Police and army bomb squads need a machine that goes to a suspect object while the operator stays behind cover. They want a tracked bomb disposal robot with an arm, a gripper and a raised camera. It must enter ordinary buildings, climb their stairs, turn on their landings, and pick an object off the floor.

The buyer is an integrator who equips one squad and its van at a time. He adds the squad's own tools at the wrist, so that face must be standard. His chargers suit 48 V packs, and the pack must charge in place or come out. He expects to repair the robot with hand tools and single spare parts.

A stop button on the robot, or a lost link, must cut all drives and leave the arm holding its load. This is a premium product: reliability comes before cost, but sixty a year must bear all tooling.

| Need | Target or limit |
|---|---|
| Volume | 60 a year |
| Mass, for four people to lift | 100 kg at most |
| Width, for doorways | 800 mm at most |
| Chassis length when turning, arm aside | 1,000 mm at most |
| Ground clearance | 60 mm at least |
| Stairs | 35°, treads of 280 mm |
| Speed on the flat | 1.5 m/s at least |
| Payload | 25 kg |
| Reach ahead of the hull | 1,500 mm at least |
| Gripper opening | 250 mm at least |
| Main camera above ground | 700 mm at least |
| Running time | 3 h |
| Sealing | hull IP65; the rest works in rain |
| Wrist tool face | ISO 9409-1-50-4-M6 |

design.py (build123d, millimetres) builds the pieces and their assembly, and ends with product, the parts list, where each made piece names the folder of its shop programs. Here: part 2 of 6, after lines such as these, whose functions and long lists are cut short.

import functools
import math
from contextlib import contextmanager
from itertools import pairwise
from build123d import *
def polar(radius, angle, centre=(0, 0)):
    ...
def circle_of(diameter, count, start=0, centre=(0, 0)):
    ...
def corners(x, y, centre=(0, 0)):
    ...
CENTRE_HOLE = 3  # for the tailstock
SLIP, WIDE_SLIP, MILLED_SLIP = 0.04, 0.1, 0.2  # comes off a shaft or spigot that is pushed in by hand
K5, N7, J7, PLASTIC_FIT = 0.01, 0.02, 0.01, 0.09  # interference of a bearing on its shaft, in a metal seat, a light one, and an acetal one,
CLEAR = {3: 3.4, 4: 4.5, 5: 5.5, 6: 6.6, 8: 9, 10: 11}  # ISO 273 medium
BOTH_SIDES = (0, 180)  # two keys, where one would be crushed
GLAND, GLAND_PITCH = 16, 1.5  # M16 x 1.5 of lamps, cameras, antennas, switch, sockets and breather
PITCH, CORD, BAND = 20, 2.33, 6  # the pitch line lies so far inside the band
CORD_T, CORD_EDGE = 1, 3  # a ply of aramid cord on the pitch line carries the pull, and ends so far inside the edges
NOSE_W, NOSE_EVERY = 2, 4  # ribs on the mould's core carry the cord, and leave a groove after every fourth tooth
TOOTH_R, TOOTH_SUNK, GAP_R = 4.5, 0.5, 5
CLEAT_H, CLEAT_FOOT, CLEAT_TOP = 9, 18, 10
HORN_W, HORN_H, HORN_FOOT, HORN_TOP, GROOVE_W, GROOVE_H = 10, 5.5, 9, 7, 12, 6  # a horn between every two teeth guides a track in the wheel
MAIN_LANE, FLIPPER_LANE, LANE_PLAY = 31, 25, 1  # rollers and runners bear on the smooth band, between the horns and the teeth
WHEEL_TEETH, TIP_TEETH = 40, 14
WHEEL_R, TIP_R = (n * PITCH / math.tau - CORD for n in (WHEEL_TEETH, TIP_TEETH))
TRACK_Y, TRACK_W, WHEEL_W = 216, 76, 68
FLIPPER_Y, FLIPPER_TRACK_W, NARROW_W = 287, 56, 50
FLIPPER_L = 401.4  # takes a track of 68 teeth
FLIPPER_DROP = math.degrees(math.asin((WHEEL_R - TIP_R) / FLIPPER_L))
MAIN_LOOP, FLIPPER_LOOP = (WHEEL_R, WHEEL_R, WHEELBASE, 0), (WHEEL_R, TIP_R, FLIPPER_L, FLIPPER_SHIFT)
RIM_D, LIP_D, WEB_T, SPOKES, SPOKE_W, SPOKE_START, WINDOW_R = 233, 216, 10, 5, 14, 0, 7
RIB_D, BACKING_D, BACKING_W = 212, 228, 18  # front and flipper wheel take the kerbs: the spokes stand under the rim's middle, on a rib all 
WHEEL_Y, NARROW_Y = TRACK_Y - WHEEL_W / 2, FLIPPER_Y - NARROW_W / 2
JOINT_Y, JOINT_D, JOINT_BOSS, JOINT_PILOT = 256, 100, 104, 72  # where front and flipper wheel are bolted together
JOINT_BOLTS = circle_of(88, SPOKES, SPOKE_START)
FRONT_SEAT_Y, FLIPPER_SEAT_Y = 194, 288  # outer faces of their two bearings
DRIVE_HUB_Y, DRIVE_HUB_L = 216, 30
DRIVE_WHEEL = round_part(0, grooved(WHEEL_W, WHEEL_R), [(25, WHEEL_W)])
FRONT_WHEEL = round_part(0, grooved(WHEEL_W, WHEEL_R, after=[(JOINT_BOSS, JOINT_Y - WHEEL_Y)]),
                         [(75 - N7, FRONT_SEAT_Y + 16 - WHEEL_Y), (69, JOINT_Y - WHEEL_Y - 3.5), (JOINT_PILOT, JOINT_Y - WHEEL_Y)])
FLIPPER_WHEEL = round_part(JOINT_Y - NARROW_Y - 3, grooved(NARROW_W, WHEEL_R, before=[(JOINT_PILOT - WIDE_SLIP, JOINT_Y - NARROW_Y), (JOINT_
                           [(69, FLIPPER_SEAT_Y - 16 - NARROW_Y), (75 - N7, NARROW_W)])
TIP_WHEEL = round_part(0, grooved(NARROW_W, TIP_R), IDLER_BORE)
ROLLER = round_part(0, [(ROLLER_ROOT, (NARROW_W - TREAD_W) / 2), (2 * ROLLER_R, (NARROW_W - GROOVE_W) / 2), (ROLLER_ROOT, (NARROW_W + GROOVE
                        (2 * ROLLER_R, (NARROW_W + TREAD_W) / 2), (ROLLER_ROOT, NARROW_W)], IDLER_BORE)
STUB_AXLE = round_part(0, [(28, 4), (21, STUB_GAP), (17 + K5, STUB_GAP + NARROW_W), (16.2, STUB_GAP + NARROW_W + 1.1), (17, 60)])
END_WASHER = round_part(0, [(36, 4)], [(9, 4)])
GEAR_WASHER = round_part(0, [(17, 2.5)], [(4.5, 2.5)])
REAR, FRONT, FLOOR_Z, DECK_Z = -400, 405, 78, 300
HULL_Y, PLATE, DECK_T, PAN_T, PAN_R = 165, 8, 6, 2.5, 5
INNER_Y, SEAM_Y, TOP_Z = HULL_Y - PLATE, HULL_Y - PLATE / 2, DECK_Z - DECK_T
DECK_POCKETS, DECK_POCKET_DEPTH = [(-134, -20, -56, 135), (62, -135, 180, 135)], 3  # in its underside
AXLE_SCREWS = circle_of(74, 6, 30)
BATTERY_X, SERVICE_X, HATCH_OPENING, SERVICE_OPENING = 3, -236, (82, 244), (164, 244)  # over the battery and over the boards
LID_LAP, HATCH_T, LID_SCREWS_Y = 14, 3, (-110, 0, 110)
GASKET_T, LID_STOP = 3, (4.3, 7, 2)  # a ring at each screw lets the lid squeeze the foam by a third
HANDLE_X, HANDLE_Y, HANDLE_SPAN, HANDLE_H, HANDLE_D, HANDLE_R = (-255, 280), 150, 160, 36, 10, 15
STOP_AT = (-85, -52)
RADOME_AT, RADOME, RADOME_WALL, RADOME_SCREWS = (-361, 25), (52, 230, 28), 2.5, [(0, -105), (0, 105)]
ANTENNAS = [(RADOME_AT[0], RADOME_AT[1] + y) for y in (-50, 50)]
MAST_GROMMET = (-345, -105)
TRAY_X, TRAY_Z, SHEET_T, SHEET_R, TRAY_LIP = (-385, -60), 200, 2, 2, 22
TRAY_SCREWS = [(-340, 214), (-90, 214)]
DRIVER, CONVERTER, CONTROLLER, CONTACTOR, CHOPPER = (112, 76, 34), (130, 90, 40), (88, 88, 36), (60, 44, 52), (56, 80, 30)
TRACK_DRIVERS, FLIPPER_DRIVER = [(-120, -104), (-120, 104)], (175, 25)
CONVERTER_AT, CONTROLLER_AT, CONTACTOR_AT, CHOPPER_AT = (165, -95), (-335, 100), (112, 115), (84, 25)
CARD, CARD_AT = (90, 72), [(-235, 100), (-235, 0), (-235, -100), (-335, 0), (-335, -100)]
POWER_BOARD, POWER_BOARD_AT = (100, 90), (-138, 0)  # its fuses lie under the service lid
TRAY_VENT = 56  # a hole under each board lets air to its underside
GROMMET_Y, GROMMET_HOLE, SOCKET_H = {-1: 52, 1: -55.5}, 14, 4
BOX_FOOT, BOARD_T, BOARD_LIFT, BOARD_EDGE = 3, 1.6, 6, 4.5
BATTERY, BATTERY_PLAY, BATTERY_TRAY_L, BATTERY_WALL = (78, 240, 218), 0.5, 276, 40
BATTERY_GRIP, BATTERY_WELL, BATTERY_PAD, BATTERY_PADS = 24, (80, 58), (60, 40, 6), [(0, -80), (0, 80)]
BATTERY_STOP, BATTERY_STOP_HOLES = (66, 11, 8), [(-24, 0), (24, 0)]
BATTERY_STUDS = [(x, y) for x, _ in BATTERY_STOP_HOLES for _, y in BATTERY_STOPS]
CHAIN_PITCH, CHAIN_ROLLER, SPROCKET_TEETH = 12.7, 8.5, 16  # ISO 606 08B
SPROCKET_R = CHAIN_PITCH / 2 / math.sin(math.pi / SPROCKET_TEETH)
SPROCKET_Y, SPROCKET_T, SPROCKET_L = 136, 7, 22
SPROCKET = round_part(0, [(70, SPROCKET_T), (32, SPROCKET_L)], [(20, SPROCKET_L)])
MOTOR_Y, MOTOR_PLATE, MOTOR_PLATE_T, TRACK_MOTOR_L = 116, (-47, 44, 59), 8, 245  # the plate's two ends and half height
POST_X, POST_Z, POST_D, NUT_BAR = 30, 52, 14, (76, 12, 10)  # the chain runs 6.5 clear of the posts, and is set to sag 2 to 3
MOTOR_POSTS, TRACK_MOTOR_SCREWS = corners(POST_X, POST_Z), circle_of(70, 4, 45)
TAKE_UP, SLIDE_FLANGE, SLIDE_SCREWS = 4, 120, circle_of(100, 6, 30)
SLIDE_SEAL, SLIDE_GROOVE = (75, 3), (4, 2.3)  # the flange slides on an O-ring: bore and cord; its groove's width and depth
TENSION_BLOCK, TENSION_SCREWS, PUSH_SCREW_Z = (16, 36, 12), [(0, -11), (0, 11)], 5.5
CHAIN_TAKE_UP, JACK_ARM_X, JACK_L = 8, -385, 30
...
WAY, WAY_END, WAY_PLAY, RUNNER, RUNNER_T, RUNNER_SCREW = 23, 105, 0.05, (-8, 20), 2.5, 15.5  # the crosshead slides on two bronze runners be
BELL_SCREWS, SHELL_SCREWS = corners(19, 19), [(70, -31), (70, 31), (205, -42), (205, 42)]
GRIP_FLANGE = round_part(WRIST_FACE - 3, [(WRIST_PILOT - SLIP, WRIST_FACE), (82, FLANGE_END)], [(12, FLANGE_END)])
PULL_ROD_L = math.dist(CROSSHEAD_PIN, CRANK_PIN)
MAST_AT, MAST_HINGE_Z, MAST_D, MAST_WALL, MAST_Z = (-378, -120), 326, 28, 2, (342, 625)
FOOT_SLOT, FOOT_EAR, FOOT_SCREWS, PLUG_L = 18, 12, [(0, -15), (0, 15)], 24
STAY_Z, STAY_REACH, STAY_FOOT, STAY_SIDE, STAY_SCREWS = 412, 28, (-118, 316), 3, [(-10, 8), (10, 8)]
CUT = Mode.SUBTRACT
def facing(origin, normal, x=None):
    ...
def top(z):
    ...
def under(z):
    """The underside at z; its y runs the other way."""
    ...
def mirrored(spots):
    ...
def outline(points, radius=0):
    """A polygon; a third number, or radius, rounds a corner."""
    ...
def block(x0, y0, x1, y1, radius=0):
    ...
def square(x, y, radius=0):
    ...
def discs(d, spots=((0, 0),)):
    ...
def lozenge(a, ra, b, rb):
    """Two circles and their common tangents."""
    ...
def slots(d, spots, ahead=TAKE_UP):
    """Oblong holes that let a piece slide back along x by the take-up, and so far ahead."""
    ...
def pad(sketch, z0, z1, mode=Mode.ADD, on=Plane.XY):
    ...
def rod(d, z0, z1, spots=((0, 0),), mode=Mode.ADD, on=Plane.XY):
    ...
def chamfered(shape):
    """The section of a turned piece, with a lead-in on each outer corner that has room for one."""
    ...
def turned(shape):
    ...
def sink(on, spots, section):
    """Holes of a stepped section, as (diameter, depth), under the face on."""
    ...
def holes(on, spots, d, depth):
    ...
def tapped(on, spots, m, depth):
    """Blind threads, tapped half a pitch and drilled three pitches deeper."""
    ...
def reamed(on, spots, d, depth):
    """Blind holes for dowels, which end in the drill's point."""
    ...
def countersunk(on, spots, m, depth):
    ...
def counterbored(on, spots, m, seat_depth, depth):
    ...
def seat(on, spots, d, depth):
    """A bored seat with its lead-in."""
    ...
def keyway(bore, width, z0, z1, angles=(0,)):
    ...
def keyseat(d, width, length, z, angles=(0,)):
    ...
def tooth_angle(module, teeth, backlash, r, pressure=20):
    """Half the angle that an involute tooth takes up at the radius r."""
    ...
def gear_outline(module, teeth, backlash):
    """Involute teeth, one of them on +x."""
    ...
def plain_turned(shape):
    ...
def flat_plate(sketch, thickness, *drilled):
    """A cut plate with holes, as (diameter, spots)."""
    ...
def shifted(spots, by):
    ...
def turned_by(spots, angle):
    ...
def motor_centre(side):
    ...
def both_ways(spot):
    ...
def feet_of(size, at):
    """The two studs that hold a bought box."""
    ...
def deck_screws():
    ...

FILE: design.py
def handle_screws():
    return [(x + way * HANDLE_SPAN / 2, y) for x in HANDLE_X for y in (-HANDLE_Y, HANDLE_Y) for way in (-1, 1)]


def stay_screws():
    return shifted(STAY_SCREWS, (STAY_FOOT[0], MAST_AT[1]))


def lid_outline(opening):
    return square(*(k + 2 * LID_LAP for k in opening), 8)


def lid_screws(opening):
    x, y = ((k + LID_LAP) / 2 for k in opening)
    return [(way * x, across) for way in (-1, 1) for across in LID_SCREWS_Y] + [(0, -y), (0, y)]


def make_deck():
    with BuildPart() as p:
        pad(block(REAR, -HULL_Y, FRONT, HULL_Y, 2), 0, DECK_T)
        for pocket in DECK_POCKETS:
            pad(block(*pocket, 8), 0, DECK_POCKET_DEPTH, CUT)
        face = top(DECK_T)
        for x, opening in ((BATTERY_X, HATCH_OPENING), (SERVICE_X, SERVICE_OPENING)):
            pad(Pos(x, 0) * square(*opening, 4), 0, DECK_T, CUT)
            holes(face, shifted(lid_screws(opening), (x, 0)), 4, DECK_T)
        holes(face, deck_screws() + stay_screws(), CLEAR[4], DECK_T)
        holes(face, handle_screws() + shifted(FOOT_SCREWS, MAST_AT), CLEAR[6], DECK_T)
        holes(face, shifted(BASE_SCREWS + mirrored(WORM_FEET), (WAIST_X, 0)), 6, DECK_T)
        holes(face, shifted(mirrored(WORM_DOWELS), (WAIST_X, 0)), WORM_DOWEL, DECK_T)
        holes(face, shifted(RADOME_SCREWS, RADOME_AT), CLEAR[3], DECK_T)
        holes(face, [(WAIST_X, 0)], WAIST_PILOT, DECK_T)
        holes(face, [STOP_AT], 22.5, DECK_T)  # IEC 60947-5-1 panel hole
        holes(face, [*ANTENNAS, MAST_GROMMET], GLAND, DECK_T)
    return p.part


def deck_lid(opening):
    return flat_plate(lid_outline(opening), HATCH_T, (CLEAR[4], lid_screws(opening)))


def lid_gasket(opening):
    return flat_plate(lid_outline(opening) - square(*opening, 4), GASKET_T, (LID_STOP[1], lid_screws(opening)))


def make_hatch():
    return deck_lid(HATCH_OPENING)


def make_service_lid():
    return deck_lid(SERVICE_OPENING)


def make_hatch_gasket():
    return lid_gasket(HATCH_OPENING)


def make_service_lid_gasket():
    return lid_gasket(SERVICE_OPENING)


def make_battery_pad():
    return flat_plate(square(*BATTERY_PAD[:2], 8), BATTERY_PAD[2])


def make_handle():
    x = HANDLE_SPAN / 2
    with BuildPart() as p:
        with BuildLine(Plane.XZ) as path:
            FilletPolyline((-x, 0), (-x, HANDLE_H), (x, HANDLE_H), (x, 0), radius=HANDLE_R)
        sweep(discs(HANDLE_D, [(-x, 0)]), path.line)
        tapped(under(0), [(-x, 0), (x, 0)], 6, 12)
    return p.part


def make_radome():
    x, y, h = RADOME
    with BuildPart() as p:
        pad(square(x, y, 8), 0, h)
        fillet(p.edges().group_by(Axis.Z)[-1], 5)
        pad(square(x - 2 * RADOME_WALL, y - 2 * RADOME_WALL, 6), 0, h - RADOME_WALL, CUT)
        rod(9, 0, h - 1, RADOME_SCREWS)
        holes(under(0), RADOME_SCREWS, 2.3, 10)
    return p.part


def channel(half, height):
    """A sheet bent up on both sides, with its underside at 0."""
    t, r = SHEET_T, SHEET_R
    return outline([(-half, height), (-half, 0, r + t), (half, 0, r + t), (half, height), (half - t, height), (half - t, t, r), (t - half, t, r), (t - half, height)])


def board_holes(size, at=(0, 0)):
    return corners(size[0] / 2 - BOARD_EDGE, size[1] / 2 - BOARD_EDGE, at)


def standoffs():
    return [spot for at in CARD_AT for spot in board_holes(CARD, at)] + board_holes(POWER_BOARD, POWER_BOARD_AT)


def tray_studs():
    return [spot for at in TRACK_DRIVERS for spot in feet_of(DRIVER, at)] + feet_of(CONTROLLER, CONTROLLER_AT)


def motor_grommets():
    return [(motor_centre(side)[0], y) for side, y in GROMMET_Y.items()]


def make_board_tray():
    with BuildPart() as p:
        pad(channel(INNER_Y, TRAY_LIP), *TRAY_X, on=Plane.YZ)
        holes(top(SHEET_T), standoffs(), 4.2, SHEET_T)
        holes(top(SHEET_T), [*CARD_AT, POWER_BOARD_AT], TRAY_VENT, SHEET_T)
        holes(top(SHEET_T), motor_grommets(), GROMMET_HOLE, SHEET_T)
        holes(top(SHEET_T), tray_studs(), 4, SHEET_T)
        rod(5.4, -INNER_Y, INNER_Y, [(x, z - TRAY_Z) for x, z in TRAY_SCREWS], CUT, Plane.XZ)
    return p.part


def make_battery_tray():
    with BuildPart() as p:
        pad(channel(BATTERY[0] / 2 + BATTERY_PLAY + SHEET_T, BATTERY_WALL), -BATTERY_TRAY_L / 2, BATTERY_TRAY_L / 2, on=Plane.XZ)
        holes(top(SHEET_T), BATTERY_STUDS, CLEAR[4], SHEET_T)
    return p.part


def make_battery_stop():
    """Two of them hold the tray down, and the battery stands between."""
    return flat_plate(square(*BATTERY_STOP[:2], 2), BATTERY_STOP[2], (CLEAR[4], BATTERY_STOP_HOLES))


def make_power_board():
    return flat_plate(square(*POWER_BOARD), BOARD_T, (3.2, board_holes(POWER_BOARD)))


def make_joint_card():
    return flat_plate(square(*CARD), BOARD_T, (3.2, board_holes(CARD)))


# ================================================================ Tracks, wheels and their drive
def cord_ply(r1, r2, span, width):
    loop = lambda out: lozenge((0, 0), r1 + out, (span, 0), r2 + out)
    with BuildPart() as p:
        pad(loop(CORD + CORD_T / 2) - loop(CORD - CORD_T / 2), CORD_EDGE - width / 2, width / 2 - CORD_EDGE)
    return p.part


def make_main_cord():
    return cord_ply(*MAIN_LOOP[:3], TRACK_W)


def make_flipper_cord():
    return cord_ply(*FLIPPER_LOOP[:3], FLIPPER_TRACK_W)


def stations(r1, r2, span, shift):
    """Places along the inside of a band round two wheels, half a pitch apart, with x outward; shift moves them along it."""
    lean, big, small = math.asin((r1 - r2) / span), r1 + CORD, r2 + CORD
    run, first = span * math.cos(lean), big * (math.pi / 2 + lean)
    half = first + run + small * (math.pi / 2 - lean)

    def along(s):
        s = (s + half) % (2 * half) - half
        way, s = math.copysign(1, s), abs(s)
        angle = math.pi + min(s, first) / big + max(s - first - run, 0) / small
        part = min(max(s - first, 0), run) / run
        x, y = polar(r1 + (r2 - r1) * part, math.degrees(angle), (span * part, 0))
        return Location((x, way * y), way * math.degrees(angle))

    return [along(shift + k * PITCH / 2) for k in range(round(4 * half / PITCH))]


def at_each(places, shape):
    return Sketch([at * shape.face() for at in places])


def track(r1, r2, span, shift, width, lane):
    """A cleated track round two wheels. It is moulded as it runs, not as a ring"""
    places = stations(r1, r2, span, shift)
    loop = lambda out: lozenge((0, 0), r1 + out, (span, 0), r2 + out)
    cleat = outline([(BAND - 2, -CLEAT_FOOT / 2), (BAND + CLEAT_H, -CLEAT_TOP / 2), (BAND + CLEAT_H, CLEAT_TOP / 2), (BAND - 2, CLEAT_FOOT / 2)])
    horn = outline([(1, -HORN_FOOT / 2), (1, HORN_FOOT / 2), (-HORN_H, HORN_TOP / 2), (-HORN_H, -HORN_TOP / 2)])
    tooth = discs(2 * TOOTH_R, [(-TOOTH_SUNK, 0)])
    with BuildPart() as p:
        pad(loop(BAND) - loop(0) + at_each(places[::4], cleat), -width / 2, width / 2)
        pad(at_each(places[1::2], horn), -HORN_W / 2, HORN_W / 2)
        for first, row in ((0, (lane / 2, width / 2)), (2, (-width / 2, -lane / 2))):
            pad(at_each(places[first::4], tooth), *row)
            pad(at_each(places[1::2 * NOSE_EVERY], block(-1, -NOSE_W / 2, CORD, NOSE_W / 2)), *row, CUT)
        add(cord_ply(r1, r2, span, width), mode=CUT)
    return p.part


def make_main_track():
    return track(*MAIN_LOOP, TRACK_W, MAIN_LANE)


def make_flipper_track():
    return track(*FLIPPER_LOOP, FLIPPER_TRACK_W, FLIPPER_LANE)


def tooth_gaps(radius, teeth, width):
    rod(2 * GAP_R, 0, width, circle_of(2 * (radius - TOOTH_SUNK), teeth), CUT)


def spoke_windows(hub_d, rim_d, z0, z1):
    with BuildSketch(mode=Mode.PRIVATE) as s:
        add(discs(rim_d) - discs(hub_d))
        with PolarLocations(rim_d / 4, SPOKES, SPOKE_START):
            Rectangle(rim_d / 2 + 2, SPOKE_W, mode=CUT)
        fillet(s.vertices(), WINDOW_R)
    pad(s.sketch, z0, z1, CUT)


def make_drive_wheel():
    hub, face = DRIVE_HUB_Y - WHEEL_Y, DRIVE_HUB_Y + DRIVE_HUB_L - WHEEL_Y
    with BuildPart() as p:
        turned(DRIVE_WHEEL)
        rod(RIM_D, 0, hub, mode=CUT)
        pad(discs(RIM_D) - discs(52), hub, face - WEB_T, CUT)
        rod(LIP_D, face, WHEEL_W, mode=CUT)
        spoke_windows(66, LIP_D, face - WEB_T, face)
        tooth_gaps(WHEEL_R, WHEEL_TEETH, WHEEL_W)
        seat(under(hub), [(0, 0)], 25, 1)
        keyway(25, 8, hub, face)
    return p.part


def web_faces(width):
    return (width - WEB_T) / 2, (width + WEB_T) / 2


def lobed_hub(core):
    """It has a lobe for each bolt that joins the two wheels."""
    with BuildSketch(mode=Mode.PRIVATE) as s:
        with PolarLocations(JOINT_D / 2, SPOKES, SPOKE_START):
            Rectangle(JOINT_D / 2, SPOKE_W)
        Circle(JOINT_D / 2, mode=Mode.INTERSECT)
        Circle(core / 2)
        fillet(on_circle(s, core), WINDOW_R)
    return s.sketch


def dish(hub, z0, z1, width):
    """One side of a ribbed wheel is hollowed round its hub, from z0 to z1."""
    pad(discs(BACKING_D) - hub, z0, z1, CUT)
    edge = (z0, (width - BACKING_W) / 2) if z1 < width / 2 else ((width + BACKING_W) / 2, z1)
    pad(discs(RIM_D) - discs(RIB_D), *edge, CUT)


def make_front_wheel():
    hub, (near, far) = FRONT_SEAT_Y - WHEEL_Y, web_faces(WHEEL_W)
    with BuildPart() as p:
        turned(FRONT_WHEEL)
        rod(RIM_D, 0, hub, mode=CUT)
        dish(discs(85), hub, near, WHEEL_W)
        dish(lobed_hub(80), far, JOINT_Y - WHEEL_Y, WHEEL_W)
        spoke_windows(JOINT_BOSS, RIB_D, near, far)
        tooth_gaps(WHEEL_R, WHEEL_TEETH, WHEEL_W)
        seat(under(hub), [(0, 0)], 75 - N7, 1)
        tapped(top(JOINT_Y - WHEEL_Y), JOINT_BOLTS, 5, 11)
    return p.part


def make_flipper_wheel():
    near, far = web_faces(NARROW_W)
    with BuildPart() as p:
        turned(FLIPPER_WHEEL)
        dish(lobed_hub(85), JOINT_Y - NARROW_Y, near, NARROW_W)
        rod(BACKING_D, far, NARROW_W, mode=CUT)
        rod(RIM_D, (NARROW_W + BACKING_W) / 2, NARROW_W, mode=CUT)
        spoke_windows(JOINT_BOSS, RIB_D, near, far)
        tooth_gaps(WHEEL_R, WHEEL_TEETH, NARROW_W)
        seat(top(far), [(0, 0)], 75 - N7, 1)
        holes(top(far), JOINT_BOLTS, CLEAR[5], NARROW_Y + far - JOINT_Y)
    return p.part


def make_tip_wheel():
    with BuildPart() as p:
        turned(TIP_WHEEL)
        tooth_gaps(TIP_R, TIP_TEETH, NARROW_W)
    return p.part


def make_roller():
    return plain_turned(ROLLER)


def make_stub_axle():
    with BuildPart() as p:
        turned(STUB_AXLE)
        tapped(under(0), [(0, 0)], 8, 17)
    return p.part


def make_end_washer():
    return plain_turned(END_WASHER)


def make_gear_washer():
    return plain_turned(GEAR_WASHER)


def make_sprocket():
    gap = lozenge((SPROCKET_R, 0), CHAIN_ROLLER / 2 + 0.1, (SPROCKET_R + 8, 0), 7)
    with BuildPart() as p:
        turned(SPROCKET)
        for k in range(SPROCKET_TEETH):
            pad(Rot(0, 0, 360 * k / SPROCKET_TEETH) * gap, 0, SPROCKET_T, CUT)
        keyway(20, 6, 0, SPROCKET_L)
    return p.part


def motor_plate(side):
    """It carries the motor at the origin, and its arm reaches back to the jack screw."""
    (back, front, half), end = MOTOR_PLATE, JACK_ARM_X - motor_centre(side)[0]
    arm = 2 * POST_Z - half
    edge = [(front, half, 6), (end, half, 2), (end, arm, 2), (back, arm, 6), (back, -half, 6), (front, -half, 6)]
    shape = outline([(x, -side * up, r) for x, up, r in edge])
    return flat_plate(shape - slots(CLEAR[6], MOTOR_POSTS, CHAIN_TAKE_UP), MOTOR_PLATE_T, (50.3, [(0, 0)]), (CLEAR[6], TRACK_MOTOR_SCREWS))


def make_motor_plate():
    return motor_plate(-1)


def make_left_motor_plate():
    return motor_plate(1)


def make_nut_bar():
    """Two of them clamp the motor plate on its spacers."""
    return flat_plate(square(*NUT_BAR[:2], 3), NUT_BAR[2], (6, both_ways((POST_X, 0))))


def make_tension_block():
    long, _, high = TENSION_BLOCK
    with BuildPart() as p:
        pad(square(*TENSION_BLOCK[:2], 2), 0, high)
        holes(top(high), TENSION_SCREWS, CLEAR[5], high)
        holes(facing((long / 2, 0, PUSH_SCREW_Z), (1, 0, 0)), [(0, 0)], 5, long)
    return p.part


def make_motor_spacer():
    return plain_turned(MOTOR_SPACER)


def make_axle_housing():
    bore, (width, depth) = SLIDE_SEAL[0], SLIDE_GROOVE
    with BuildPart() as p:
        turned(AXLE_HOUSING)
        pad(discs(bore + 2 * width) - discs(bore), 0, depth, CUT)
        pad(slots(CLEAR[6], SLIDE_SCREWS), 0, 8, CUT)
    return p.part


def make_hollow_axle():
    with BuildPart() as p:
        turned(HOLLOW_AXLE)
        holes(top(8), AXLE_SCREWS, CLEAR[6], 8)
    return p.part


def make_half_axle():
    with BuildPart() as p:
        turned(HALF_AXLE)
        keyseat(20, 6, 18, HALF_AXLE_KEYS[0])
        keyseat(25, 8, 25, HALF_AXLE_KEYS[1])
        tapped(under(HALF_AXLE[0][0][1]), [(0, 0)], 8, 16)
        tapped(top(HALF_AXLE[0][-1][1]), [(0, 0)], 8, 14)
    return p.part


def make_swing_arm():
    shape = outline([(-16, 15), (SWING_EYE[0] + 9, 15), (SWING_ROLLER[0] + 21, SWING_ROLLER[1] - 14), (SWING_ROLLER[0] - 6, SWING_ROLLER[1] - 14), (-16, -7)], 8)
    return flat_plate(shape, SWING_T, (JOURNAL + 2, [(0, 0)]), (8, [SWING_EYE]), (CLEAR[8], [SWING_ROLLER]))


def make_short_sleeve():
    return plain_turned(SHORT_SLEEVE)


def make_long_sleeve():
    return plain_turned(LONG_SLEEVE)


# ================================================================ Flippers
def flipper_plate(side):
    """z = 0 is the face toward the robot's left."""
    outer, (near, far), (back, front, half) = FLIPPER_PLATE_T * (side < 0), FLIPPER_POCKET, TIP_NUT
    skin = FLIPPER_SKIN if side > 0 else 0
    with BuildSketch() as pocket:
        add((discs(2 * far) - discs(2 * near)) & block(-far, -far, 0, far))
        fillet(pocket.vertices(), 10)
    lean = math.degrees(math.acos((FLIPPER_ROOT_R - FLIPPER_TIP_R) / FLIPPER_L))
    root, tip = polar(FLIPPER_ROOT_R, lean), (FLIPPER_L + FLIPPER_TIP_R, FLIPPER_TIP_R * math.tan(math.radians(lean / 2)))
    with BuildSketch() as blade:
        with BuildLine():
            ThreePointArc(root, (-FLIPPER_ROOT_R, 0), *mirrored([root]))
            FilletPolyline(root, tip, *mirrored([tip, root]), radius=TIP_CORNER)
        make_face()
    with BuildPart() as p:
        pad(blade.sketch, 0, FLIPPER_PLATE_T)
        chamfer(p.edges().filter_by_position(Axis.Z, outer, outer), FLIPPER_BEVEL)
        pad(pocket.sketch + outline(BLADE_POCKET, 10), skin, skin + FLIPPER_PLATE_T - FLIPPER_SKIN, CUT)
        pad(block(FLIPPER_L + back + TIP_TRAVEL[0], -half - 0.15, FLIPPER_L + front + TIP_TRAVEL[1], half + 0.15, 3.2), 0, FLIPPER_PLATE_T, CUT)
        holes(facing((FLIPPER_L + FLIPPER_TIP_R, 0, FLIPPER_PLATE_T / 2), (1, 0, 0)), [(0, 0)], CLEAR[5], FLIPPER_TIP_R - front)
        face = top(FLIPPER_PLATE_T)
        holes(face, [(0, 0)], HUB_BARREL + 0.2, FLIPPER_PLATE_T)
        holes(face, turned_by(HUB_SCREWS + SUPPORT_SCREWS, FLIPPER_DROP), CLEAR[6], FLIPPER_PLATE_T)
        holes(face, turned_by(HUB_DOWELS, FLIPPER_DROP), 8, FLIPPER_PLATE_T)
    return p.part


def make_flipper_plate():
    return flipper_plate(-1)


def make_left_flipper_plate():
    return flipper_plate(1)


def make_tip_nut():
    back, front, half = TIP_NUT
    with BuildPart() as p:
        pad(block(back, -half, front, half, 3.5), 0, TIP_NUT_T)
        holes(top(TIP_NUT_T), [(0, 0)], 8.4, TIP_NUT_T)
        holes(facing((front, 0, TIP_NUT_T / 2), (1, 0, 0)), [(0, 0)], 5, front)
    return p.part

def make_track_support():
    """z = 0 is the inner face. Its two runners bear on the band, one on each side of the horns."""
    x, sole, lane = SUPPORT_L / 2, SUPPORT_SOLE, FLIPPER_LANE - 2 * LANE_PLAY
    shape = outline([(-x, sole + 12, 3), (-x + 24, sole, 20), (x - 24, sole, 20), (x, sole + 12, 3), (x - 17, 10, 8), (-x + 17, 10, 8)])
    with BuildPart() as p:
        pad(shape, 0, SUPPORT_T)
        for way in (-1, 1):
            pad(Pos(way * SUPPORT_STEP / 2, -14) * square(42, 36, 8), 0, SUPPORT_T, CUT)
        for z0, z1 in (((lane - GROOVE_W) / 2, (lane + GROOVE_W) / 2), (lane, SUPPORT_T)):
            pad(block(-x, sole, x, sole + GROOVE_H), z0, z1, CUT)
        tapped(top(SUPPORT_T), [(k * SUPPORT_STEP, 0) for k in (-1, 0, 1)], 6, 22)
    return p.part


def make_flipper_hub():
    with BuildPart() as p:
        turned(FLIPPER_HUB)
        keyway(SHAFT_D, 8, HUB_START, HUB_T, BOTH_SIDES)
        holes(top(HUB_T), HUB_DOWELS, 8, HUB_T)
        holes(top(HUB_T), HUB_SCREWS, 6, HUB_T)
    return p.part


def make_hub_cap():
    rim = HUB_D / 2
    with BuildPart() as p:
        turned(HUB_CAP)
        revolve(Plane.XZ * (block(0, 0, rim + 1, CAP_T + 1) - outline([(0, 0), (rim, 0), (rim, CAP_T, CAP_R), (0, CAP_T)])), Axis.Z, mode=CUT)
        holes(top(CAP_T), CAP_PINS, 5.2, CAP_T)
    return p.part


def shaft_outline():
    r, end, straight = (SHAFT_D - SLIP) / 2, SHAFT_D / 2 - SHAFT_TAPER[1], SHAFT_Y - SHAFT_TAPER[0]
    return [(end, -SHAFT_Y), (r, -straight), (r, straight), (end, SHAFT_Y)]


def make_flipper_shaft():
    (m, pitch, *_), (cut, end) = CAP_THREAD, CAP_TAP
    with BuildPart() as p:
        revolve(Plane.XZ * outline([*shaft_outline(), (SHAFT_BORE / 2, SHAFT_Y), (SHAFT_BORE / 2, -SHAFT_Y)]), Axis.Z)
        for way in (-1, 1):
            keyseat(SHAFT_D, 8, 36, way * HUB_KEY_Y, BOTH_SIDES)
        keyseat(SHAFT_D, 8, 63, CLUTCH_KEY_Y, BOTH_SIDES)
        for face in (top(SHAFT_Y), under(-SHAFT_Y)):
            sink(face, [(0, 0)], [(m, 0), (m, cut), (m - pitch, cut), (m - pitch, end), (SHAFT_BORE, end + 0.1)])
    return p.part


def make_clutch_hub():
    with BuildPart() as p:
        turned(CLUTCH_HUB)
        keyway(SHAFT_D, 8, -28, RING_Z + RING_L, BOTH_SIDES)
        keyseat(45, 8, 20, CONE_KEY_Z, CONE_KEYS)
        holes(facing((0, 24, CLUTCH_SCREW_Z), (0, 1, 0)), [(0, 0)], 5, 12)
    return p.part


def make_clutch_cone():
    with BuildPart() as p:
        turned(CLUTCH_CONE)
        keyway(45, 8, 0, CONE_TOP, BOTH_SIDES)
    return p.part


# ================================================================ Worm set: z along the wheel's axis, x along the worm, which lies on +y
def make_worm():
    flank, root, over = math.tan(math.radians(20)), WORM_D / 2 - 1.25 * WORM_MODULE, WORM_D / 2 + WORM_MODULE + 0.5
    half = lambda r: WORM_LEAD / 4 + (r - WORM_D / 2) * flank
    groove = Plane.XZ * outline([(root, -half(root)), (over, -half(over)), (over, half(over)), (root, half(root))])
    with BuildPart(mode=Mode.PRIVATE) as turn:
        sweep(groove, Edge.make_helix(WORM_LEAD, WORM_LEAD, WORM_D / 2), is_frenet=True)
    with BuildPart() as p:
        turned(WORM)
        for k in range(-3, 3):
            add(Pos(0, 0, k * WORM_LEAD) * turn.part, mode=CUT)
        keyway(WORM_SHAFT, 5, -WORM_HALF, WORM_HALF)
    return p.part


def throated_wheel(shape, keys=()):
    """Its teeth wrap round the worm. Each gap is one involute section swung through the rim"""
    pitch, throat = WORM_MODULE * WORM_WHEEL_TEETH / 2, WORM_D - 2 * WORM_MODULE
    half = lambda r: 180 / WORM_WHEEL_TEETH - tooth_angle(WORM_MODULE, WORM_WHEEL_TEETH, WORM_BACKLASH, r)
    left, right = ([polar(r, 90 + way * half(r)) for r in (pitch - 1.2 * WORM_MODULE, pitch, pitch + 2 * WORM_MODULE)] for way in (1, -1))
    with BuildPart(mode=Mode.PRIVATE) as gap:
        with BuildSketch():
            with BuildLine():
                ThreePointArc(*left)
                ThreePointArc(*right)
                Line(left[0], right[0])
                Line(left[2], right[2])
            make_face()
        revolve(axis=Axis((0, pitch + WORM_D, 0), (1, 0, 0)))
    with BuildPart() as p:
        revolve(Plane.XZ * (outline(chamfered(shape)) - discs(throat, [(WORM_CENTRES, 0)])), Axis.Z)
        for first in (0, 1):
            add([Rot(0, 0, 360 * (k + 0.5) / WORM_WHEEL_TEETH) * Rot(0, -WORM_ANGLE, 0) * gap.part for k in range(first, WORM_WHEEL_TEETH, 2)], mode=CUT)
        keyway(45, 10, -WORM_FACE / 2, WORM_FACE / 2, keys)
    return p.part


def make_worm_wheel():
    with BuildPart() as p:
        add(throated_wheel(WORM_WHEEL, BOTH_SIDES))
        for z in (-WORM_FACE / 2, WORM_WEB_T / 2):
            pad(discs(WORM_WEB[1]) - discs(WORM_WEB[0]), z, z + (WORM_FACE - WORM_WEB_T) / 2, CUT)
    return p.part


def make_clutch_wheel():
    return throated_wheel(CLUTCH_WHEEL)


def make_worm_spacer():
    return plain_turned(WORM_SPACER)


def make_worm_flange():
    """Its pilot is slotted for the heads of the motor's screws."""
    with BuildPart() as p:
        pad(square(2 * WORM_CASE_HALF, 2 * WORM_CASE_HALF, 4), -WORM_FLANGE_T, 0)
        pad(discs(FLANGE_PILOT - SLIP) - discs(45) - Rot(0, 0, 45) * (square(60, 9) + square(9, 60)), 0, FLANGE_PILOT_L)
        holes(top(0), [(0, 0)], 29, WORM_FLANGE_T)
        seat(top(0), [(0, 0)], 35 - N7, WORM_BEARING_W)
        holes(top(0), WORM_MOTOR_SCREWS, CLEAR[4], WORM_FLANGE_T)
        holes(top(0), WORM_FLANGE_SCREWS, CLEAR[5], WORM_FLANGE_T)
    return p.part


def worm_bore():
    """The flange's seat and screws, the worm's room and its far bearing seat."""
    mouth, far = facing((WORM_FLANGE_X, WORM_CENTRES, 0), (-1, 0, 0)), WORM_HALF - WORM_FLANGE_X
    seat(mouth, [(0, 0)], FLANGE_PILOT, FLANGE_PILOT_L + 1)
    shoulder = far + WORM_BEARING_W
    sink(mouth, [(0, 0)], [(44, 0), (44, far), (35 - N7, far), (35 - N7, shoulder), (29, shoulder), (29, shoulder + 2)])
    tapped(mouth, WORM_FLANGE_SCREWS, 5, 10)


def on_circle(sketch, d):
    """The corners of a sketch that lie on a circle about the origin, but for the circle's own seam."""
    return sketch.vertices().filter_by(lambda v: abs(math.hypot(v.X, v.Y) - d / 2) < 0.01 and abs(v.Y) > 1)


def make_worm_housing():
    half, crown, sole = WORM_CASE_HALF, WORM_CENTRES + WORM_CASE_HALF, HOUSING_FOOT - WORM_CASE_HALF
    with BuildSketch() as foot:
        add(discs(HOUSING_D) + lozenge((0, 0), 30, WORM_FEET[2], 8))
        add(outline([(-68, 14, 3), (72, 14, 3), (72, 50, 8), (56, 62, 20), (56, 110, 8), (WORM_FLANGE_X, 110, 3), (WORM_FLANGE_X, 34.5), (-68, 34.5, 3)]))
        fillet(on_circle(foot, HOUSING_D), 6.5)
    with BuildSketch() as cup:
        add(discs(HOUSING_D) + outline([(WORM_FLANGE_X, 0), (56, 0), (56, crown, 8), (WORM_FLANGE_X, crown)]))
        fillet(on_circle(cup, HOUSING_D), 11)
    with BuildPart() as p:
        pad(foot.sketch, -half, sole)
        rod(9, -half, sole, [(WORM_FLANGE_X - 4.5, 37)], CUT)  # relief for the flange's corner
        pad(cup.sketch, sole, half)
        holes(under(-half), [(0, 0)], WHEEL_ROOM, half + HOUSING_ROOF)
        seat(top(half), [(0, 0)], HOUSING_MOUTH, half - HOUSING_ROOF)
        worm_bore()
        holes(top(sole), WORM_FEET, CLEAR[6], HOUSING_FOOT)
        holes(top(sole), WORM_DOWELS, WORM_DOWEL, HOUSING_FOOT)
        tapped(top(half), WORM_COVER_SCREWS, 4, 9)
        holes(top(half), [NIPPLE_AT, VENT_AT], 6, 10)
        holes(under(-half), BASE_SCREWS[5:7], 9, 2)  # room for the tips of two screws in the deck
    return p.part


def make_worm_cover():
    """Its neck holds the clutch's nut and the seal, and a lug carries the encoder's read head."""
    face, boss = WORM_CASE_HALF + WORM_COVER_T, 74
    start = WORM_CASE_HALF - WORM_COVER_PILOT
    with BuildSketch() as neck:
        add(discs(boss) + outline([(-13, 0), (13, 0), (13, 55, 4), (-13, 55, 4)]))
        fillet(on_circle(neck, boss), 8)
    with BuildPart() as p:
        rod(HOUSING_MOUTH - MILLED_SLIP, start, WORM_CASE_HALF)
        rod(WORM_COVER_D, WORM_CASE_HALF, face)
        pad(neck.sketch, face, HOUSING_TOP)
        for d, end in ((88, WORM_CASE_HALF), (68, WORM_SEAL_Z - 2), (48, WORM_SEAL_Z)):
            holes(under(start), [(0, 0)], d, end - start)
        seat(top(HOUSING_TOP), [(0, 0)], WORM_SEAL[1], WORM_SEAL[2])
        holes(top(face), WORM_COVER_SCREWS, CLEAR[4], WORM_COVER_T)
        tapped(top(HOUSING_TOP), READ_HEAD_SCREWS, 4, 9)
    return p.part


# ================================================================ Turret
def make_turret_base():
    with BuildSketch() as pockets:
        add(discs(BASE_POCKET[1]) - discs(BASE_POCKET[0]) - [lozenge((0, 0), BASE_RIB / 2, (2 * x, 2 * y), BASE_RIB / 2) for x, y in BASE_SCREWS])
        fillet(pockets.vertices().filter_by(lambda v: abs(v.Y) > 1), 6.5)
    with BuildPart() as p:
        turned(TURRET_BASE)
        pad(pockets.sketch, 0, BASE_POCKET_DEPTH, CUT)
        holes(top(WAIST_TOP), BASE_SCREWS, CLEAR[6], WAIST_TOP)
        sink(under(0), WORM_FEET[:3], [(7.5, 0), (7.5, 0.6), (0, 2.85)])  # room for the tips of three screws in the deck
    return p.part


def make_clamp_ring():
    with BuildPart() as p:
        turned(CLAMP_RING)
        countersunk(top(7), BASE_SCREWS, 6, 7)
    return p.part


def make_waist_spindle():
    with BuildPart() as p:
        turned(WAIST_SPINDLE)
        keyseat(45, 10, 22, 0, BOTH_SIDES)
        tapped(top(SPINDLE_TOP), TABLE_SCREWS, 6, 14)
    return p.part


def under_cheeks(along):
    return [(x, way * (CHEEK_Y + CHEEK_T / 2)) for x in along for way in (-1, 1)]


def make_turret_plate():
    with BuildSketch() as pockets:
        add(discs(TABLE_POCKET[1]) - discs(TABLE_POCKET[0]) - [Pos(*at) * square(TABLE_D, TABLE_RIB) for at in under_cheeks([0])])
        fillet(pockets.vertices().filter_by(lambda v: abs(v.Y) > 1), 6.5)
    with BuildPart() as p:
        turned(TURRET_PLATE)
        pad(pockets.sketch, 0, TABLE_T - TABLE_SKIN, CUT)
        rod(TABLE_WELL, TURRET_PLATE[0][0][1], TABLE_T - TABLE_SKIN, TABLE_WELLS, CUT)
        counterbored(top(TABLE_T), TABLE_SCREWS, 6, 6, TABLE_T + 8)
        counterbored(under(-10), under_cheeks(CHEEK_SCREWS_X), 6, 14, TABLE_T + 10)
        holes(top(TABLE_T), under_cheeks(CHEEK_DOWELS_X), 6, TABLE_T + 10)
    return p.part


def make_cheek():
    """x and y from the middle of the turret plate's top."""
    pivot, base = ((x - WAIST_X, z - TABLE_Z - TABLE_T) for x, z in (SHOULDER, ROD_BASE))
    shape = outline([(CHEEK_REAR, 0), (CHEEK_FRONT, 0), (CHEEK_FRONT + 11, CHEEK_NOSE, 16), (35, CHEEK_NOSE + 24, 30), (pivot[0] + 28, pivot[1] + 34, 30), (CHEEK_REAR, pivot[1] + 18, 22)])
    sole = facing((0, 0, CHEEK_T / 2), (0, -1, 0))
    with BuildPart() as p:
        pad(shape, 0, CHEEK_T)
        pad(block(*CHEEK_WINDOW, 8), 0, CHEEK_T, CUT)
        for spot, d in ((pivot, 20), (base, 16)):
            seat(top(CHEEK_T), [spot], d, CHEEK_T)
        holes(facing((pivot[0], pivot[1] + 34, CHEEK_T / 2), (0, 1, 0)), [(0, 0)], 6, 34)
        tapped(sole, [(x, 0) for x in CHEEK_SCREWS_X], 6, 16)
        reamed(sole, [(x, 0) for x in CHEEK_DOWELS_X], 6, 13)
    return p.part


def make_shoulder_pin():
    high, wide = PIN_FLAT
    with BuildPart() as p:
        turned(SHOULDER_PIN)
        sink(top(SHOULDER_PIN[0][-1][1]), [(0, 0)], [(CENTRE_HOLE, 0), (0, CENTRE_HOLE * math.cos(math.radians(30)))])
        for z in (-CHEEK_Y - CHEEK_T / 2, CHEEK_Y + CHEEK_T / 2):
            pad(block(-10, high, 10, 11), z - wide / 2, z + wide / 2, CUT)
    return p.part


def make_rod_spacer():
    return plain_turned(ROD_SPACER)


# ================================================================ Boom: x is u and z is v
def sides_of(half):
    return [facing((0, way * half, 0), (0, way, 0)) for way in (-1, 1)]


def make_outer_tube():
    half, bore = OUTER / 2, OUTER - 2 * TUBE_WALL
    with BuildPart() as p:
        pad(square(OUTER, OUTER) - square(bore, bore), *OUTER_U, on=Plane.YZ)
        for face in sides_of(half):
            holes(face, [(0, 0)], 23, TUBE_WALL)
            holes(face, [(COLLAR_U, 0)], 12, TUBE_WALL)
            holes(face, [(MOUTH_SCREW_U, v) for v in (-15, 15)], CLEAR[4], TUBE_WALL)
        for face in (top(half), under(-half)):
            holes(face, ROOT_SCREWS, CLEAR[6], TUBE_WALL)
        holes(top(half), shifted(ANCHOR_SCREWS, (ANCHOR_U, 0)), 3, TUBE_WALL)
        holes(sides_of(half)[1], shifted(SADDLE_SCREWS, (SADDLE_U, 0)), 3, TUBE_WALL)
        pad(block(GEAR_U - 4, -25, GEAR_U + GEAR_FACE + 4, 25, 4), -half, -bore / 2, CUT)
        pad(Pos(DRAIN_U, 0) * square(*DRAIN_SLOT, 3.5), -half, -bore / 2, CUT)
    return p.part


def make_inner_tube():
    bore = INNER - 2 * TUBE_WALL
    with BuildPart() as p:
        pad(square(INNER, INNER) - square(bore, bore), *INNER_U, on=Plane.YZ)
        for face in sides_of(INNER / 2):
            countersunk(face, [(TAIL_SCREW_U, v) for v in TAIL_SCREWS_V] + [(INNER_U[1] - u, v) for u, v in SPIGOT_SCREWS], 5, TUBE_WALL)
    return p.part


def make_root_block():
    size = OUTER - 2 * TUBE_WALL - PLUG_PLAY
    with BuildPart() as p:
        pad(square(size, size), OUTER_U[0], ROOT_END, on=Plane.YZ)
        chamfer(p.edges().group_by(Axis.X)[-1], PLUG_LEAD)
        pad(block(OUTER_U[0] + 3, -24, -17, 24, 8), 5 - size / 2, size / 2, CUT)
        pad(square(OUTER, OUTER), OUTER_U[0] - 3, OUTER_U[0], on=Plane.YZ)
        rod(23, -OUTER, OUTER, mode=CUT, on=Plane.XZ)
        end = facing((ROOT_END, 0, 0), (1, 0, 0))
        holes(end, [(0, 0)], 26, 28)
        seat(end, [(0, 0)], 32 - N7, 16)
        tapped(end, RETAINER_SCREWS, 4, 9)
        for face in (top(size / 2), under(-size / 2)):
            tapped(face, ROOT_SCREWS, 6, 17)
    return p.part


def make_retainer():
    return flat_plate(square(60, 60, 4), RETAINER_T, (26, [(0, 0)]), (CLEAR[4], RETAINER_SCREWS))


def spur_gear(shape, teeth, bore, key):
    with BuildPart() as p:
        turned(shape)
        pad(discs(GEAR_MODULE * (teeth + 4)) - gear_outline(GEAR_MODULE, teeth, GEAR_BACKLASH), 0, GEAR_FACE, CUT)
        keyway(bore, key, shape[0][0][1], shape[0][-1][1])
    return p.part


def make_spur_gear():
    return spur_gear(SPUR_GEAR, GEAR_TEETH, 12, 4)


def make_roll_gear():
    return spur_gear(ROLL_GEAR, ROLL_TEETH, 30, 6)


def make_roll_pinion():
    return spur_gear(ROLL_PINION, PINION_TEETH, 12, 4)


def case_outline():
    return outline([(-OUTER / 2, -OUTER / 2, 8), (OUTER / 2, -OUTER / 2, 8), (OUTER / 2, GEAR_CENTRES - OUTER / 2), (-OUTER / 2, GEAR_CENTRES - OUTER / 2)])


def make_extend_case():
    """z is u, on the motor's axis; its open top lies against the boom."""
    roof = GEAR_CENTRES - OUTER / 2
    with BuildPart() as p:
        pad(case_outline(), CASE_U[1], CASE_U[2])
        pad(block(-OUTER / 2, roof - CASE_LUG, OUTER / 2, roof), CASE_U[0], CASE_U[1])
        rod(GEAR_D + 2, CASE_U[1] + 3, CASE_U[2], mode=CUT)
        holes(under(CASE_U[1]), [(0, (GEAR_D + 1.5 - DRAIN_HOLE) / 2)], DRAIN_HOLE, 3)
        tapped(top(CASE_U[2]), CASE_SCREWS, 4, 9)
        holes(facing((0, roof - CASE_LUG, 0), (0, -1, 0)), [(y, u) for u, y in ROOT_SCREWS], CLEAR[6], CASE_LUG)
    return p.part


def make_extend_plate():
    return flat_plate(case_outline(), EXTEND_PLATE_T, (25.2, [(0, 0)]), (CLEAR[4], CASE_SCREWS + SMALL_MOTOR_SCREWS))


def make_collar_half():
    """z points outward from the boom's middle; two of them clamp the boom."""
    half, back, end = OUTER / 2, OUTER / 2 + 10, ROD_Y - 10
    with BuildPart() as p:
        pad(square(COLLAR_L, 2 * COLLAR_V, 4), 1, back)
        pad(square(COLLAR_L, OUTER), 1, half, CUT)
        rod(12 - 0.1, half - 3.5, half)
        rod(28, back, end)
        tapped(top(end), [(0, 0)], 12, 20)
        counterbored(top(back), COLLAR_SCREWS, 6, back - 20, back - 1)
        tapped(under(1), COLLAR_SCREWS, 6, 16)
    return p.part


def make_mouth_guide():
    """z is u, from the outer tube's end."""
    size, bore = OUTER - 2 * TUBE_WALL - PLUG_PLAY, INNER + GUIDE_PLAY
    with BuildPart() as p:
        pad(square(OUTER, OUTER, 1), 0, MOUTH_T)
        pad(square(size, size, 2), -MOUTH_L, 0)
        chamfer(p.edges().group_by(Axis.Z)[0], PLUG_LEAD)
        pad(square(bore, bore) + discs(9, corners(bore / 2 - 2.5, bore / 2 - 2.5)), -MOUTH_L, MOUTH_T, CUT)
        for way in (-1, 1):
            holes(facing((way * size / 2, 0, MOUTH_SCREW_U - OUTER_U[1]), (way, 0, 0)), [(-15, 0), (15, 0)], INSERT_HOLE, (size - bore) / 2)
        holes(top(MOUTH_T), WIPER_SCREWS, 2.3, 10)
    return p.part


def make_wiper():
    return flat_plate(square(OUTER, OUTER, 1) - square(INNER - 2 * WIPER_BITE, INNER - 2 * WIPER_BITE), WIPER_T, (3.2, WIPER_SCREWS))


def make_wiper_plate():
    return flat_plate(square(OUTER, OUTER, 1) - square(INNER + 2 * WIPER_FREE, INNER + 2 * WIPER_FREE, 1), WIPER_T, (3.2, WIPER_SCREWS))


def make_tail_guide():
    """z is u, from its rear face."""
    size, plug = OUTER - 2 * TUBE_WALL - GUIDE_PLAY, INNER - 2 * TUBE_WALL - PLUG_PLAY
    with BuildPart() as p:
        pad(square(size, size, 3), 0, GUIDE_L)
        pad(square(plug, plug, 2), GUIDE_L, 2 * GUIDE_L)
        chamfer(p.edges().group_by(Axis.Z)[-1], PLUG_LEAD)
        seat(under(0), [(0, 0)], NUT_D, GUIDE_L)
        holes(top(2 * GUIDE_L), [(0, 0)], 21, GUIDE_L)
        tapped(under(0), NUT_SCREWS, 4, 12)
        for way in (-1, 1):
            tapped(facing((way * plug / 2, 0, TAIL_SCREW_U - TAIL_U), (way, 0, 0)), [(v, 0) for v in TAIL_SCREWS_V], 5, 13)
    return p.part


# ================================================================ Elbow and forearm
def make_elbow_case():
    low, plug, crown = -ELBOW[1] - INNER / 2, INNER / 2 - TUBE_WALL - PLUG_PLAY / 2, WORM_CENTRES + WORM_CASE_HALF
    with BuildPart() as p:
        pad(outline([(WORM_FLANGE_X, crown), (WORM_FLANGE_X, 30, 6.5), (SPIGOT_U, 30, 3), (SPIGOT_U, low), (30, low, 30), (64, -30, 30), (64, 76, 10), (42, crown, 10)]), -WORM_CASE_HALF, WORM_CASE_HALF)
        pad(Pos(-ELBOW[1], 0) * square(2 * plug, 2 * plug), SPIGOT_U - SPIGOT_L, SPIGOT_U, on=Plane.YZ)
        chamfer(p.edges().group_by(Axis.X)[0], PLUG_LEAD)
        rod(WHEEL_ROOM, -WORM_CASE_HALF, WORM_CASE_HALF, mode=CUT)
        worm_bore()
        for face, way in ((top, 1), (under, -1)):
            flip = list if way > 0 else mirrored
            seat(face(way * WORM_CASE_HALF), [(0, 0)], WHEEL_ROOM, 1)
            tapped(face(way * WORM_CASE_HALF), flip(COVER_SCREWS + HOOD_SCREWS), 4, 7)
            tapped(face(way * plug), flip([(SPIGOT_U - u, v - ELBOW[1]) for u, v in SPIGOT_SCREWS]), 5, 13)
    return p.part


def make_elbow_cover():
    with BuildPart() as p:
        turned(ELBOW_COVER)
        holes(top(4), COVER_SCREWS, CLEAR[4], 4)
    return p.part


def make_elbow_shaft():
    with BuildPart() as p:
        turned(ELBOW_SHAFT)
        keyseat(45, 10, 32, 0, BOTH_SIDES)
        for face, flip in ((top(FOREARM_Y), list), (under(-FOREARM_Y), mirrored)):
            tapped(face, flip(ELBOW_SCREWS), 6, 15)
            reamed(face, flip(ELBOW_DOWELS), 8, 15)
    return p.part


def make_elbow_spacer():
    return plain_turned(ELBOW_SPACER)


def make_motor_hood():
    (u0, u1), (v0, v1), t = HOOD_U, HOOD_V, HOOD_WALL
    with BuildPart() as p:
        pad(outline([(u0, v0, 3), (SPIGOT_U - 2, v0), (u1, v1 - 30), (u1, v1), (u0, v1, 3)]), -HOOD_Y, HOOD_Y)
        pad(block(u0 + t, v0 + t, u1, v1 - t), t - HOOD_Y, HOOD_Y - t, CUT)
        pad(block(SPIGOT_U - 2, v0, u1, v0 + t), t - HOOD_Y, HOOD_Y - t, CUT)
        rod(13, WORM_CASE_HALF, HOOD_Y - 1, HOOD_SCREWS)
        rod(13, 1 - HOOD_Y, -WORM_CASE_HALF, HOOD_SCREWS)
        counterbored(top(HOOD_Y), HOOD_SCREWS, 4, 8, HOOD_Y - WORM_CASE_HALF)
        counterbored(under(-HOOD_Y), mirrored(HOOD_SCREWS), 4, 8, HOOD_Y - WORM_CASE_HALF)
        holes(facing((u0, HOOD_SOCKET_V, 0), (-1, 0, 0)), [(0, 0)], LOOP_THREAD + 0.4, t)
        holes(top(HOOD_Y), [HOOD_HOLE], HOOD_GROMMET_HOLE, t)
    return p.part


def bulkhead_screws():
    return [(a + BULKHEAD_T / 2, b) for a in BULKHEAD_A for b in BULKHEAD_SCREWS_B]


def make_right_forearm():
    """x is a, y is b; z points outward."""
    with BuildPart() as p:
        pad(outline([(FOREARM_A[0], FOREARM_B[0], 6), (FOREARM_A[1], FOREARM_B[0]), (FOREARM_A[1], FOREARM_B[1]), (FOREARM_A[0], FOREARM_B[1])]), 0, FOREARM_T)
        for pocket in ((42, -22, 182, 88), (-66, 42, 30, 88)):
            pad(block(*pocket, 12), 0, 3, CUT)
        countersunk(top(FOREARM_T), ELBOW_SCREWS, 6, FOREARM_T)
        holes(top(FOREARM_T), ELBOW_DOWELS, 8, FOREARM_T)
        countersunk(top(FOREARM_T), bulkhead_screws(), 5, FOREARM_T)
        tapped(facing((0, FOREARM_B[1], FOREARM_T / 2), (0, 1, 0)), [(a, 0) for a in TOP_SCREWS_A], 3, 7)
    return p.part


def make_left_forearm():
    with BuildPart() as p:
        add(mirror(make_right_forearm(), Plane.XY, mode=Mode.PRIVATE))
    return p.part


def top_screws():
    return [(a, way * (FOREARM_Y + FOREARM_T / 2)) for a in TOP_SCREWS_A for way in (-1, 1)]


def bottom_screws():
    return [(a + BULKHEAD_T / 2, way * BOTTOM_SCREW_Y) for a in BULKHEAD_A for way in (-1, 1)]


def make_forearm_top():
    y = FOREARM_Y + FOREARM_T
    return flat_plate(block(FOREARM_A[0], -y, FOREARM_A[1], y, 1), LID_T, (CLEAR[3], top_screws() + [(WRIST_CAMERA_A, -12), (WRIST_CAMERA_A, 12)]), (SMALL_GROMMET_HOLE, [WRIST_CABLE]))


def make_forearm_bottom():
    return flat_plate(block(BULKHEAD_A[0], 0.2 - FOREARM_Y, FOREARM_A[1], FOREARM_Y - 0.2, 1), LID_T, (CLEAR[3], bottom_screws()))


def bulkhead():
    """z is a, from its rear face, and y is b."""
    low = FOREARM_B[0] + LID_T
    pad(block(-FOREARM_Y, low, FOREARM_Y, FOREARM_B[1]), 0, BULKHEAD_T)
    for way in (-1, 1):
        tapped(facing((way * FOREARM_Y, 0, BULKHEAD_T / 2), (way, 0, 0)), [(b, 0) for b in BULKHEAD_SCREWS_B], 5, 11)
    tapped(facing((0, low, BULKHEAD_T / 2), (0, -1, 0)), [(-BOTTOM_SCREW_Y, 0), (BOTTOM_SCREW_Y, 0)], 3, 7)


def make_roll_bulkhead():
    with BuildPart() as p:
        bulkhead()
        rod(ROLL_BOSS_D, -ROLL_BOSS_L, 0)
        pad(block(*ROLL_MOTOR_POCKET, 8), -ROLL_BOSS_L, BULKHEAD_T - ROLL_MOTOR_WALL, CUT)
        holes(top(BULKHEAD_T), [(0, 0)], 42, BULKHEAD_T + ROLL_BOSS_L)
        seat(top(BULKHEAD_T), [(0, 0)], 47 - N7, BULKHEAD_T + ROLL_BOSS_L - ROLL_SHOULDER)
        holes(top(BULKHEAD_T), [(0, ROLL_CENTRES)], 25, ROLL_MOTOR_WALL)
        countersunk(top(BULKHEAD_T), shifted(SMALL_MOTOR_SCREWS, (0, ROLL_CENTRES)), 4, ROLL_MOTOR_WALL)
        tapped(under(0), SLIP_RING_SCREWS, 3, 8)
    return p.part


def make_roll_front():
    with BuildPart() as p:
        bulkhead()
        holes(under(0), [(0, 0)], 56, BULKHEAD_T)
        seat(under(0), [(0, 0)], 62 - N7, BULKHEAD_T - ROLL_SHOULDER)
        seat(under(0), [(0, -ROLL_CENTRES)], 28 - N7, 8)
        holes(under(0), [(0, -ROLL_CENTRES)], 23, 10)
        pad(block(*BULKHEAD_POCKET, 8), 0, BULKHEAD_T - 3, CUT)
    return p.part


def make_roll_spacer():
    return plain_turned(ROLL_SPACER)


def make_roll_spindle():
    with BuildPart() as p:
        turned(ROLL_SPINDLE)
        keyseat(30, 6, 14, BULKHEAD_A[1] - ROLL_GAP / 2 - FOREARM_A[1])
        holes(top(WRIST_FACE), WRIST_SCREWS, 6, WRIST_FACE - 1)
        reamed(top(WRIST_FACE), WRIST_PIN, 6, 7)
    return p.part

# ================================================================ Gripper: blocks have z along g and x across the fingers; plates lie in the fingers' plane
def make_grip_flange():
    with BuildPart() as p:
        turned(GRIP_FLANGE)
        pad(square(90, 90) - block(WAY, -FRAME_GAP, 45, FRAME_GAP) - block(-45, -FRAME_GAP, -WAY, FRAME_GAP), FLANGE_FACE, FLANGE_END, CUT)
        holes(top(FLANGE_FACE), WRIST_SCREWS, CLEAR[6], FLANGE_FACE - WRIST_FACE)
        for d, spot in ((CLEAR[5], LUG_BOLT), (8, LUG_DOWEL)):
            rod(d, -FRAME_GAP, FRAME_GAP, both_ways(spot[::-1]), CUT, Plane.XZ)
    return p.part


def make_grip_plate():
    """Both plates are alike: one side has the clearance holes, the other the threads. The nose ties the sides against the grip."""
    (ga, ba), (gb, bb) = CRANK_PIVOT, LINK_PIVOT
    edge = [(FLANGE_FACE, 42, 2), (42, 42, 6), (50, 38, 6), (104, 38, 20), (175, 56, 30), (ga - 5, ba + 17, 12), (ga + 15, ba + 6, 10), (gb + 13, bb - 2, 12), (277, 31, 12), (295, 26, 4)]
    window = [(FLANGE_FACE - 1, WAY, 0), (WAY_END + 2, WAY, 2), (WAY_END + 5, 27.5, 2), (174, 27.5, 3), (182, 20.5, 3), (270, 20.5, 3), (276, 15, 3), (284, 15, 3)]
    both = lambda half: [*half, *((g, -b, r) for g, b, r in half[::-1])]
    shape = outline(both(edge)) - outline(both(window))
    pins = [CRANK_PIVOT, LINK_PIVOT, LUG_DOWEL]
    return flat_plate(shape, FRAME_T, (PIN_D, pins + mirrored(pins)), (6, [BLOCK_DOWEL, *mirrored([BLOCK_DOWEL])]),
                      (CLEAR[5], [LUG_BOLT, BLOCK_BOLT]), (5, mirrored([LUG_BOLT, BLOCK_BOLT])), (4, SHELL_SCREWS))


def cross(centre, reach, wing):
    """A square boss with a wing to each side."""
    quarter = [(reach, wing, 1), (centre, wing, 3.2), (centre, centre, 3)]
    half = [*quarter, *((-x, y, r) for x, y, r in quarter[::-1])]
    return outline([*half, *((-x, -y, r) for x, y, r in half)])


def make_grip_block():
    g0, g1 = BLOCK_G
    with BuildPart() as p:
        pad(cross(BELL_W / 2, 42, FRAME_GAP), g0, g1)
        holes(top(g1), [(0, 0)], 26, g1 - g0)
        seat(top(g1), [(0, 0)], 32 - N7, 16)
        tapped(top(g1), BELL_SCREWS, 4, 11)
        for d, spot in ((CLEAR[5], BLOCK_BOLT), (6, BLOCK_DOWEL)):
            rod(d, -FRAME_GAP, FRAME_GAP, both_ways(spot[::-1]), CUT, Plane.XZ)
    return p.part


def make_grip_bell():
    """It clamps the bearing's outer ring and carries the motor."""
    with BuildPart() as p:
        pad(square(BELL_W, BELL_W, 3), 0, BELL_L)
        pad(discs(27) + [lozenge(a, 4.5, b, 4.5) for a, b in zip(SMALL_MOTOR_SCREWS, SMALL_MOTOR_SCREWS[2:])], 0, BELL_L - 6, CUT)
        holes(top(BELL_L), [(0, 0)], 25, 6)
        holes(top(BELL_L), SMALL_MOTOR_SCREWS, CLEAR[4], 6)
        holes(top(BELL_L), BELL_SCREWS, CLEAR[4], BELL_L)
    return p.part


def make_crosshead():
    (back, front), side, reach = RUNNER, WAY - WAY_PLAY - RUNNER_T, CROSSHEAD_PIN[1] + 8
    half = [(reach, back, 3), (reach, -back, 3), (side, -back, 3.2), (side, front, 0)]
    with BuildPart() as p:
        pad(square(2 * side, 36), back, front)
        pad(outline([*half, *((-x, z, r) for x, z, r in half[::-1])]), -LINK_T / 2, LINK_T / 2, on=Plane.XZ)
        seat(under(back), [(0, 0)], NUT_D, front - back)
        tapped(under(back), NUT_SCREWS, 4, 12)
        rod(PIN_D, -LINK_T, LINK_T, both_ways((CROSSHEAD_PIN[1], 0)), CUT, Plane.XZ)
        rod(3, -side, side, [(0, RUNNER_SCREW)], CUT, Plane.YZ)
    return p.part


def make_runner():
    """It straddles the crosshead's wing; x is g."""
    with BuildPart() as p:
        pad(block(RUNNER[0], -FRAME_W, RUNNER[1], FRAME_W, 1) - block(RUNNER[0] - 1, -LINK_T / 2 - 0.2, 11.5, LINK_T / 2 + 0.2), 0, RUNNER_T)
        countersunk(top(RUNNER_T), [(RUNNER_SCREW, 0)], 3, RUNNER_T)
    return p.part


def make_pull_rod():
    ends, knee = [(0, 0), (PULL_ROD_L, 0)], (ROD_KNEE[0] * PULL_ROD_L, ROD_KNEE[1])
    return flat_plate(lozenge(ends[0], 8, knee, 6.5) + lozenge(knee, 6.5, ends[1], 8), STRAP_T, (PIN_D, ends))


def make_crank_link():
    pins = [(0, 0), (LINK_L, 0), polar(CRANK_R, CRANK_ANGLE)]
    with BuildSketch() as s:
        add(lozenge(pins[0], 10, pins[1], 8) + lozenge(pins[0], 10, pins[2], 8.5))
        fillet(s.vertices().sort_by_distance((*polar(18, CRANK_ANGLE / 2), 0))[0], 6)
    return flat_plate(s.sketch, LINK_T, (PIN_D, pins))


def make_inner_link():
    return flat_plate(lozenge((0, 0), 8.5, (LINK_L, 0), 8.5), LINK_T, (PIN_D, [(0, 0), (LINK_L, 0)]))


def make_jaw_seat():
    shape = outline([(-14, 10), (32, 10), (PAD_FROM - 4, -2), (PAD_FROM - 4, -49), (8, -49)], 7)
    return flat_plate(shape, STRAP_T, (PIN_D, [(0, 0), JAW_PIN]), (CLEAR[5], JAW_BOLTS), (6, JAW_DOWELS))
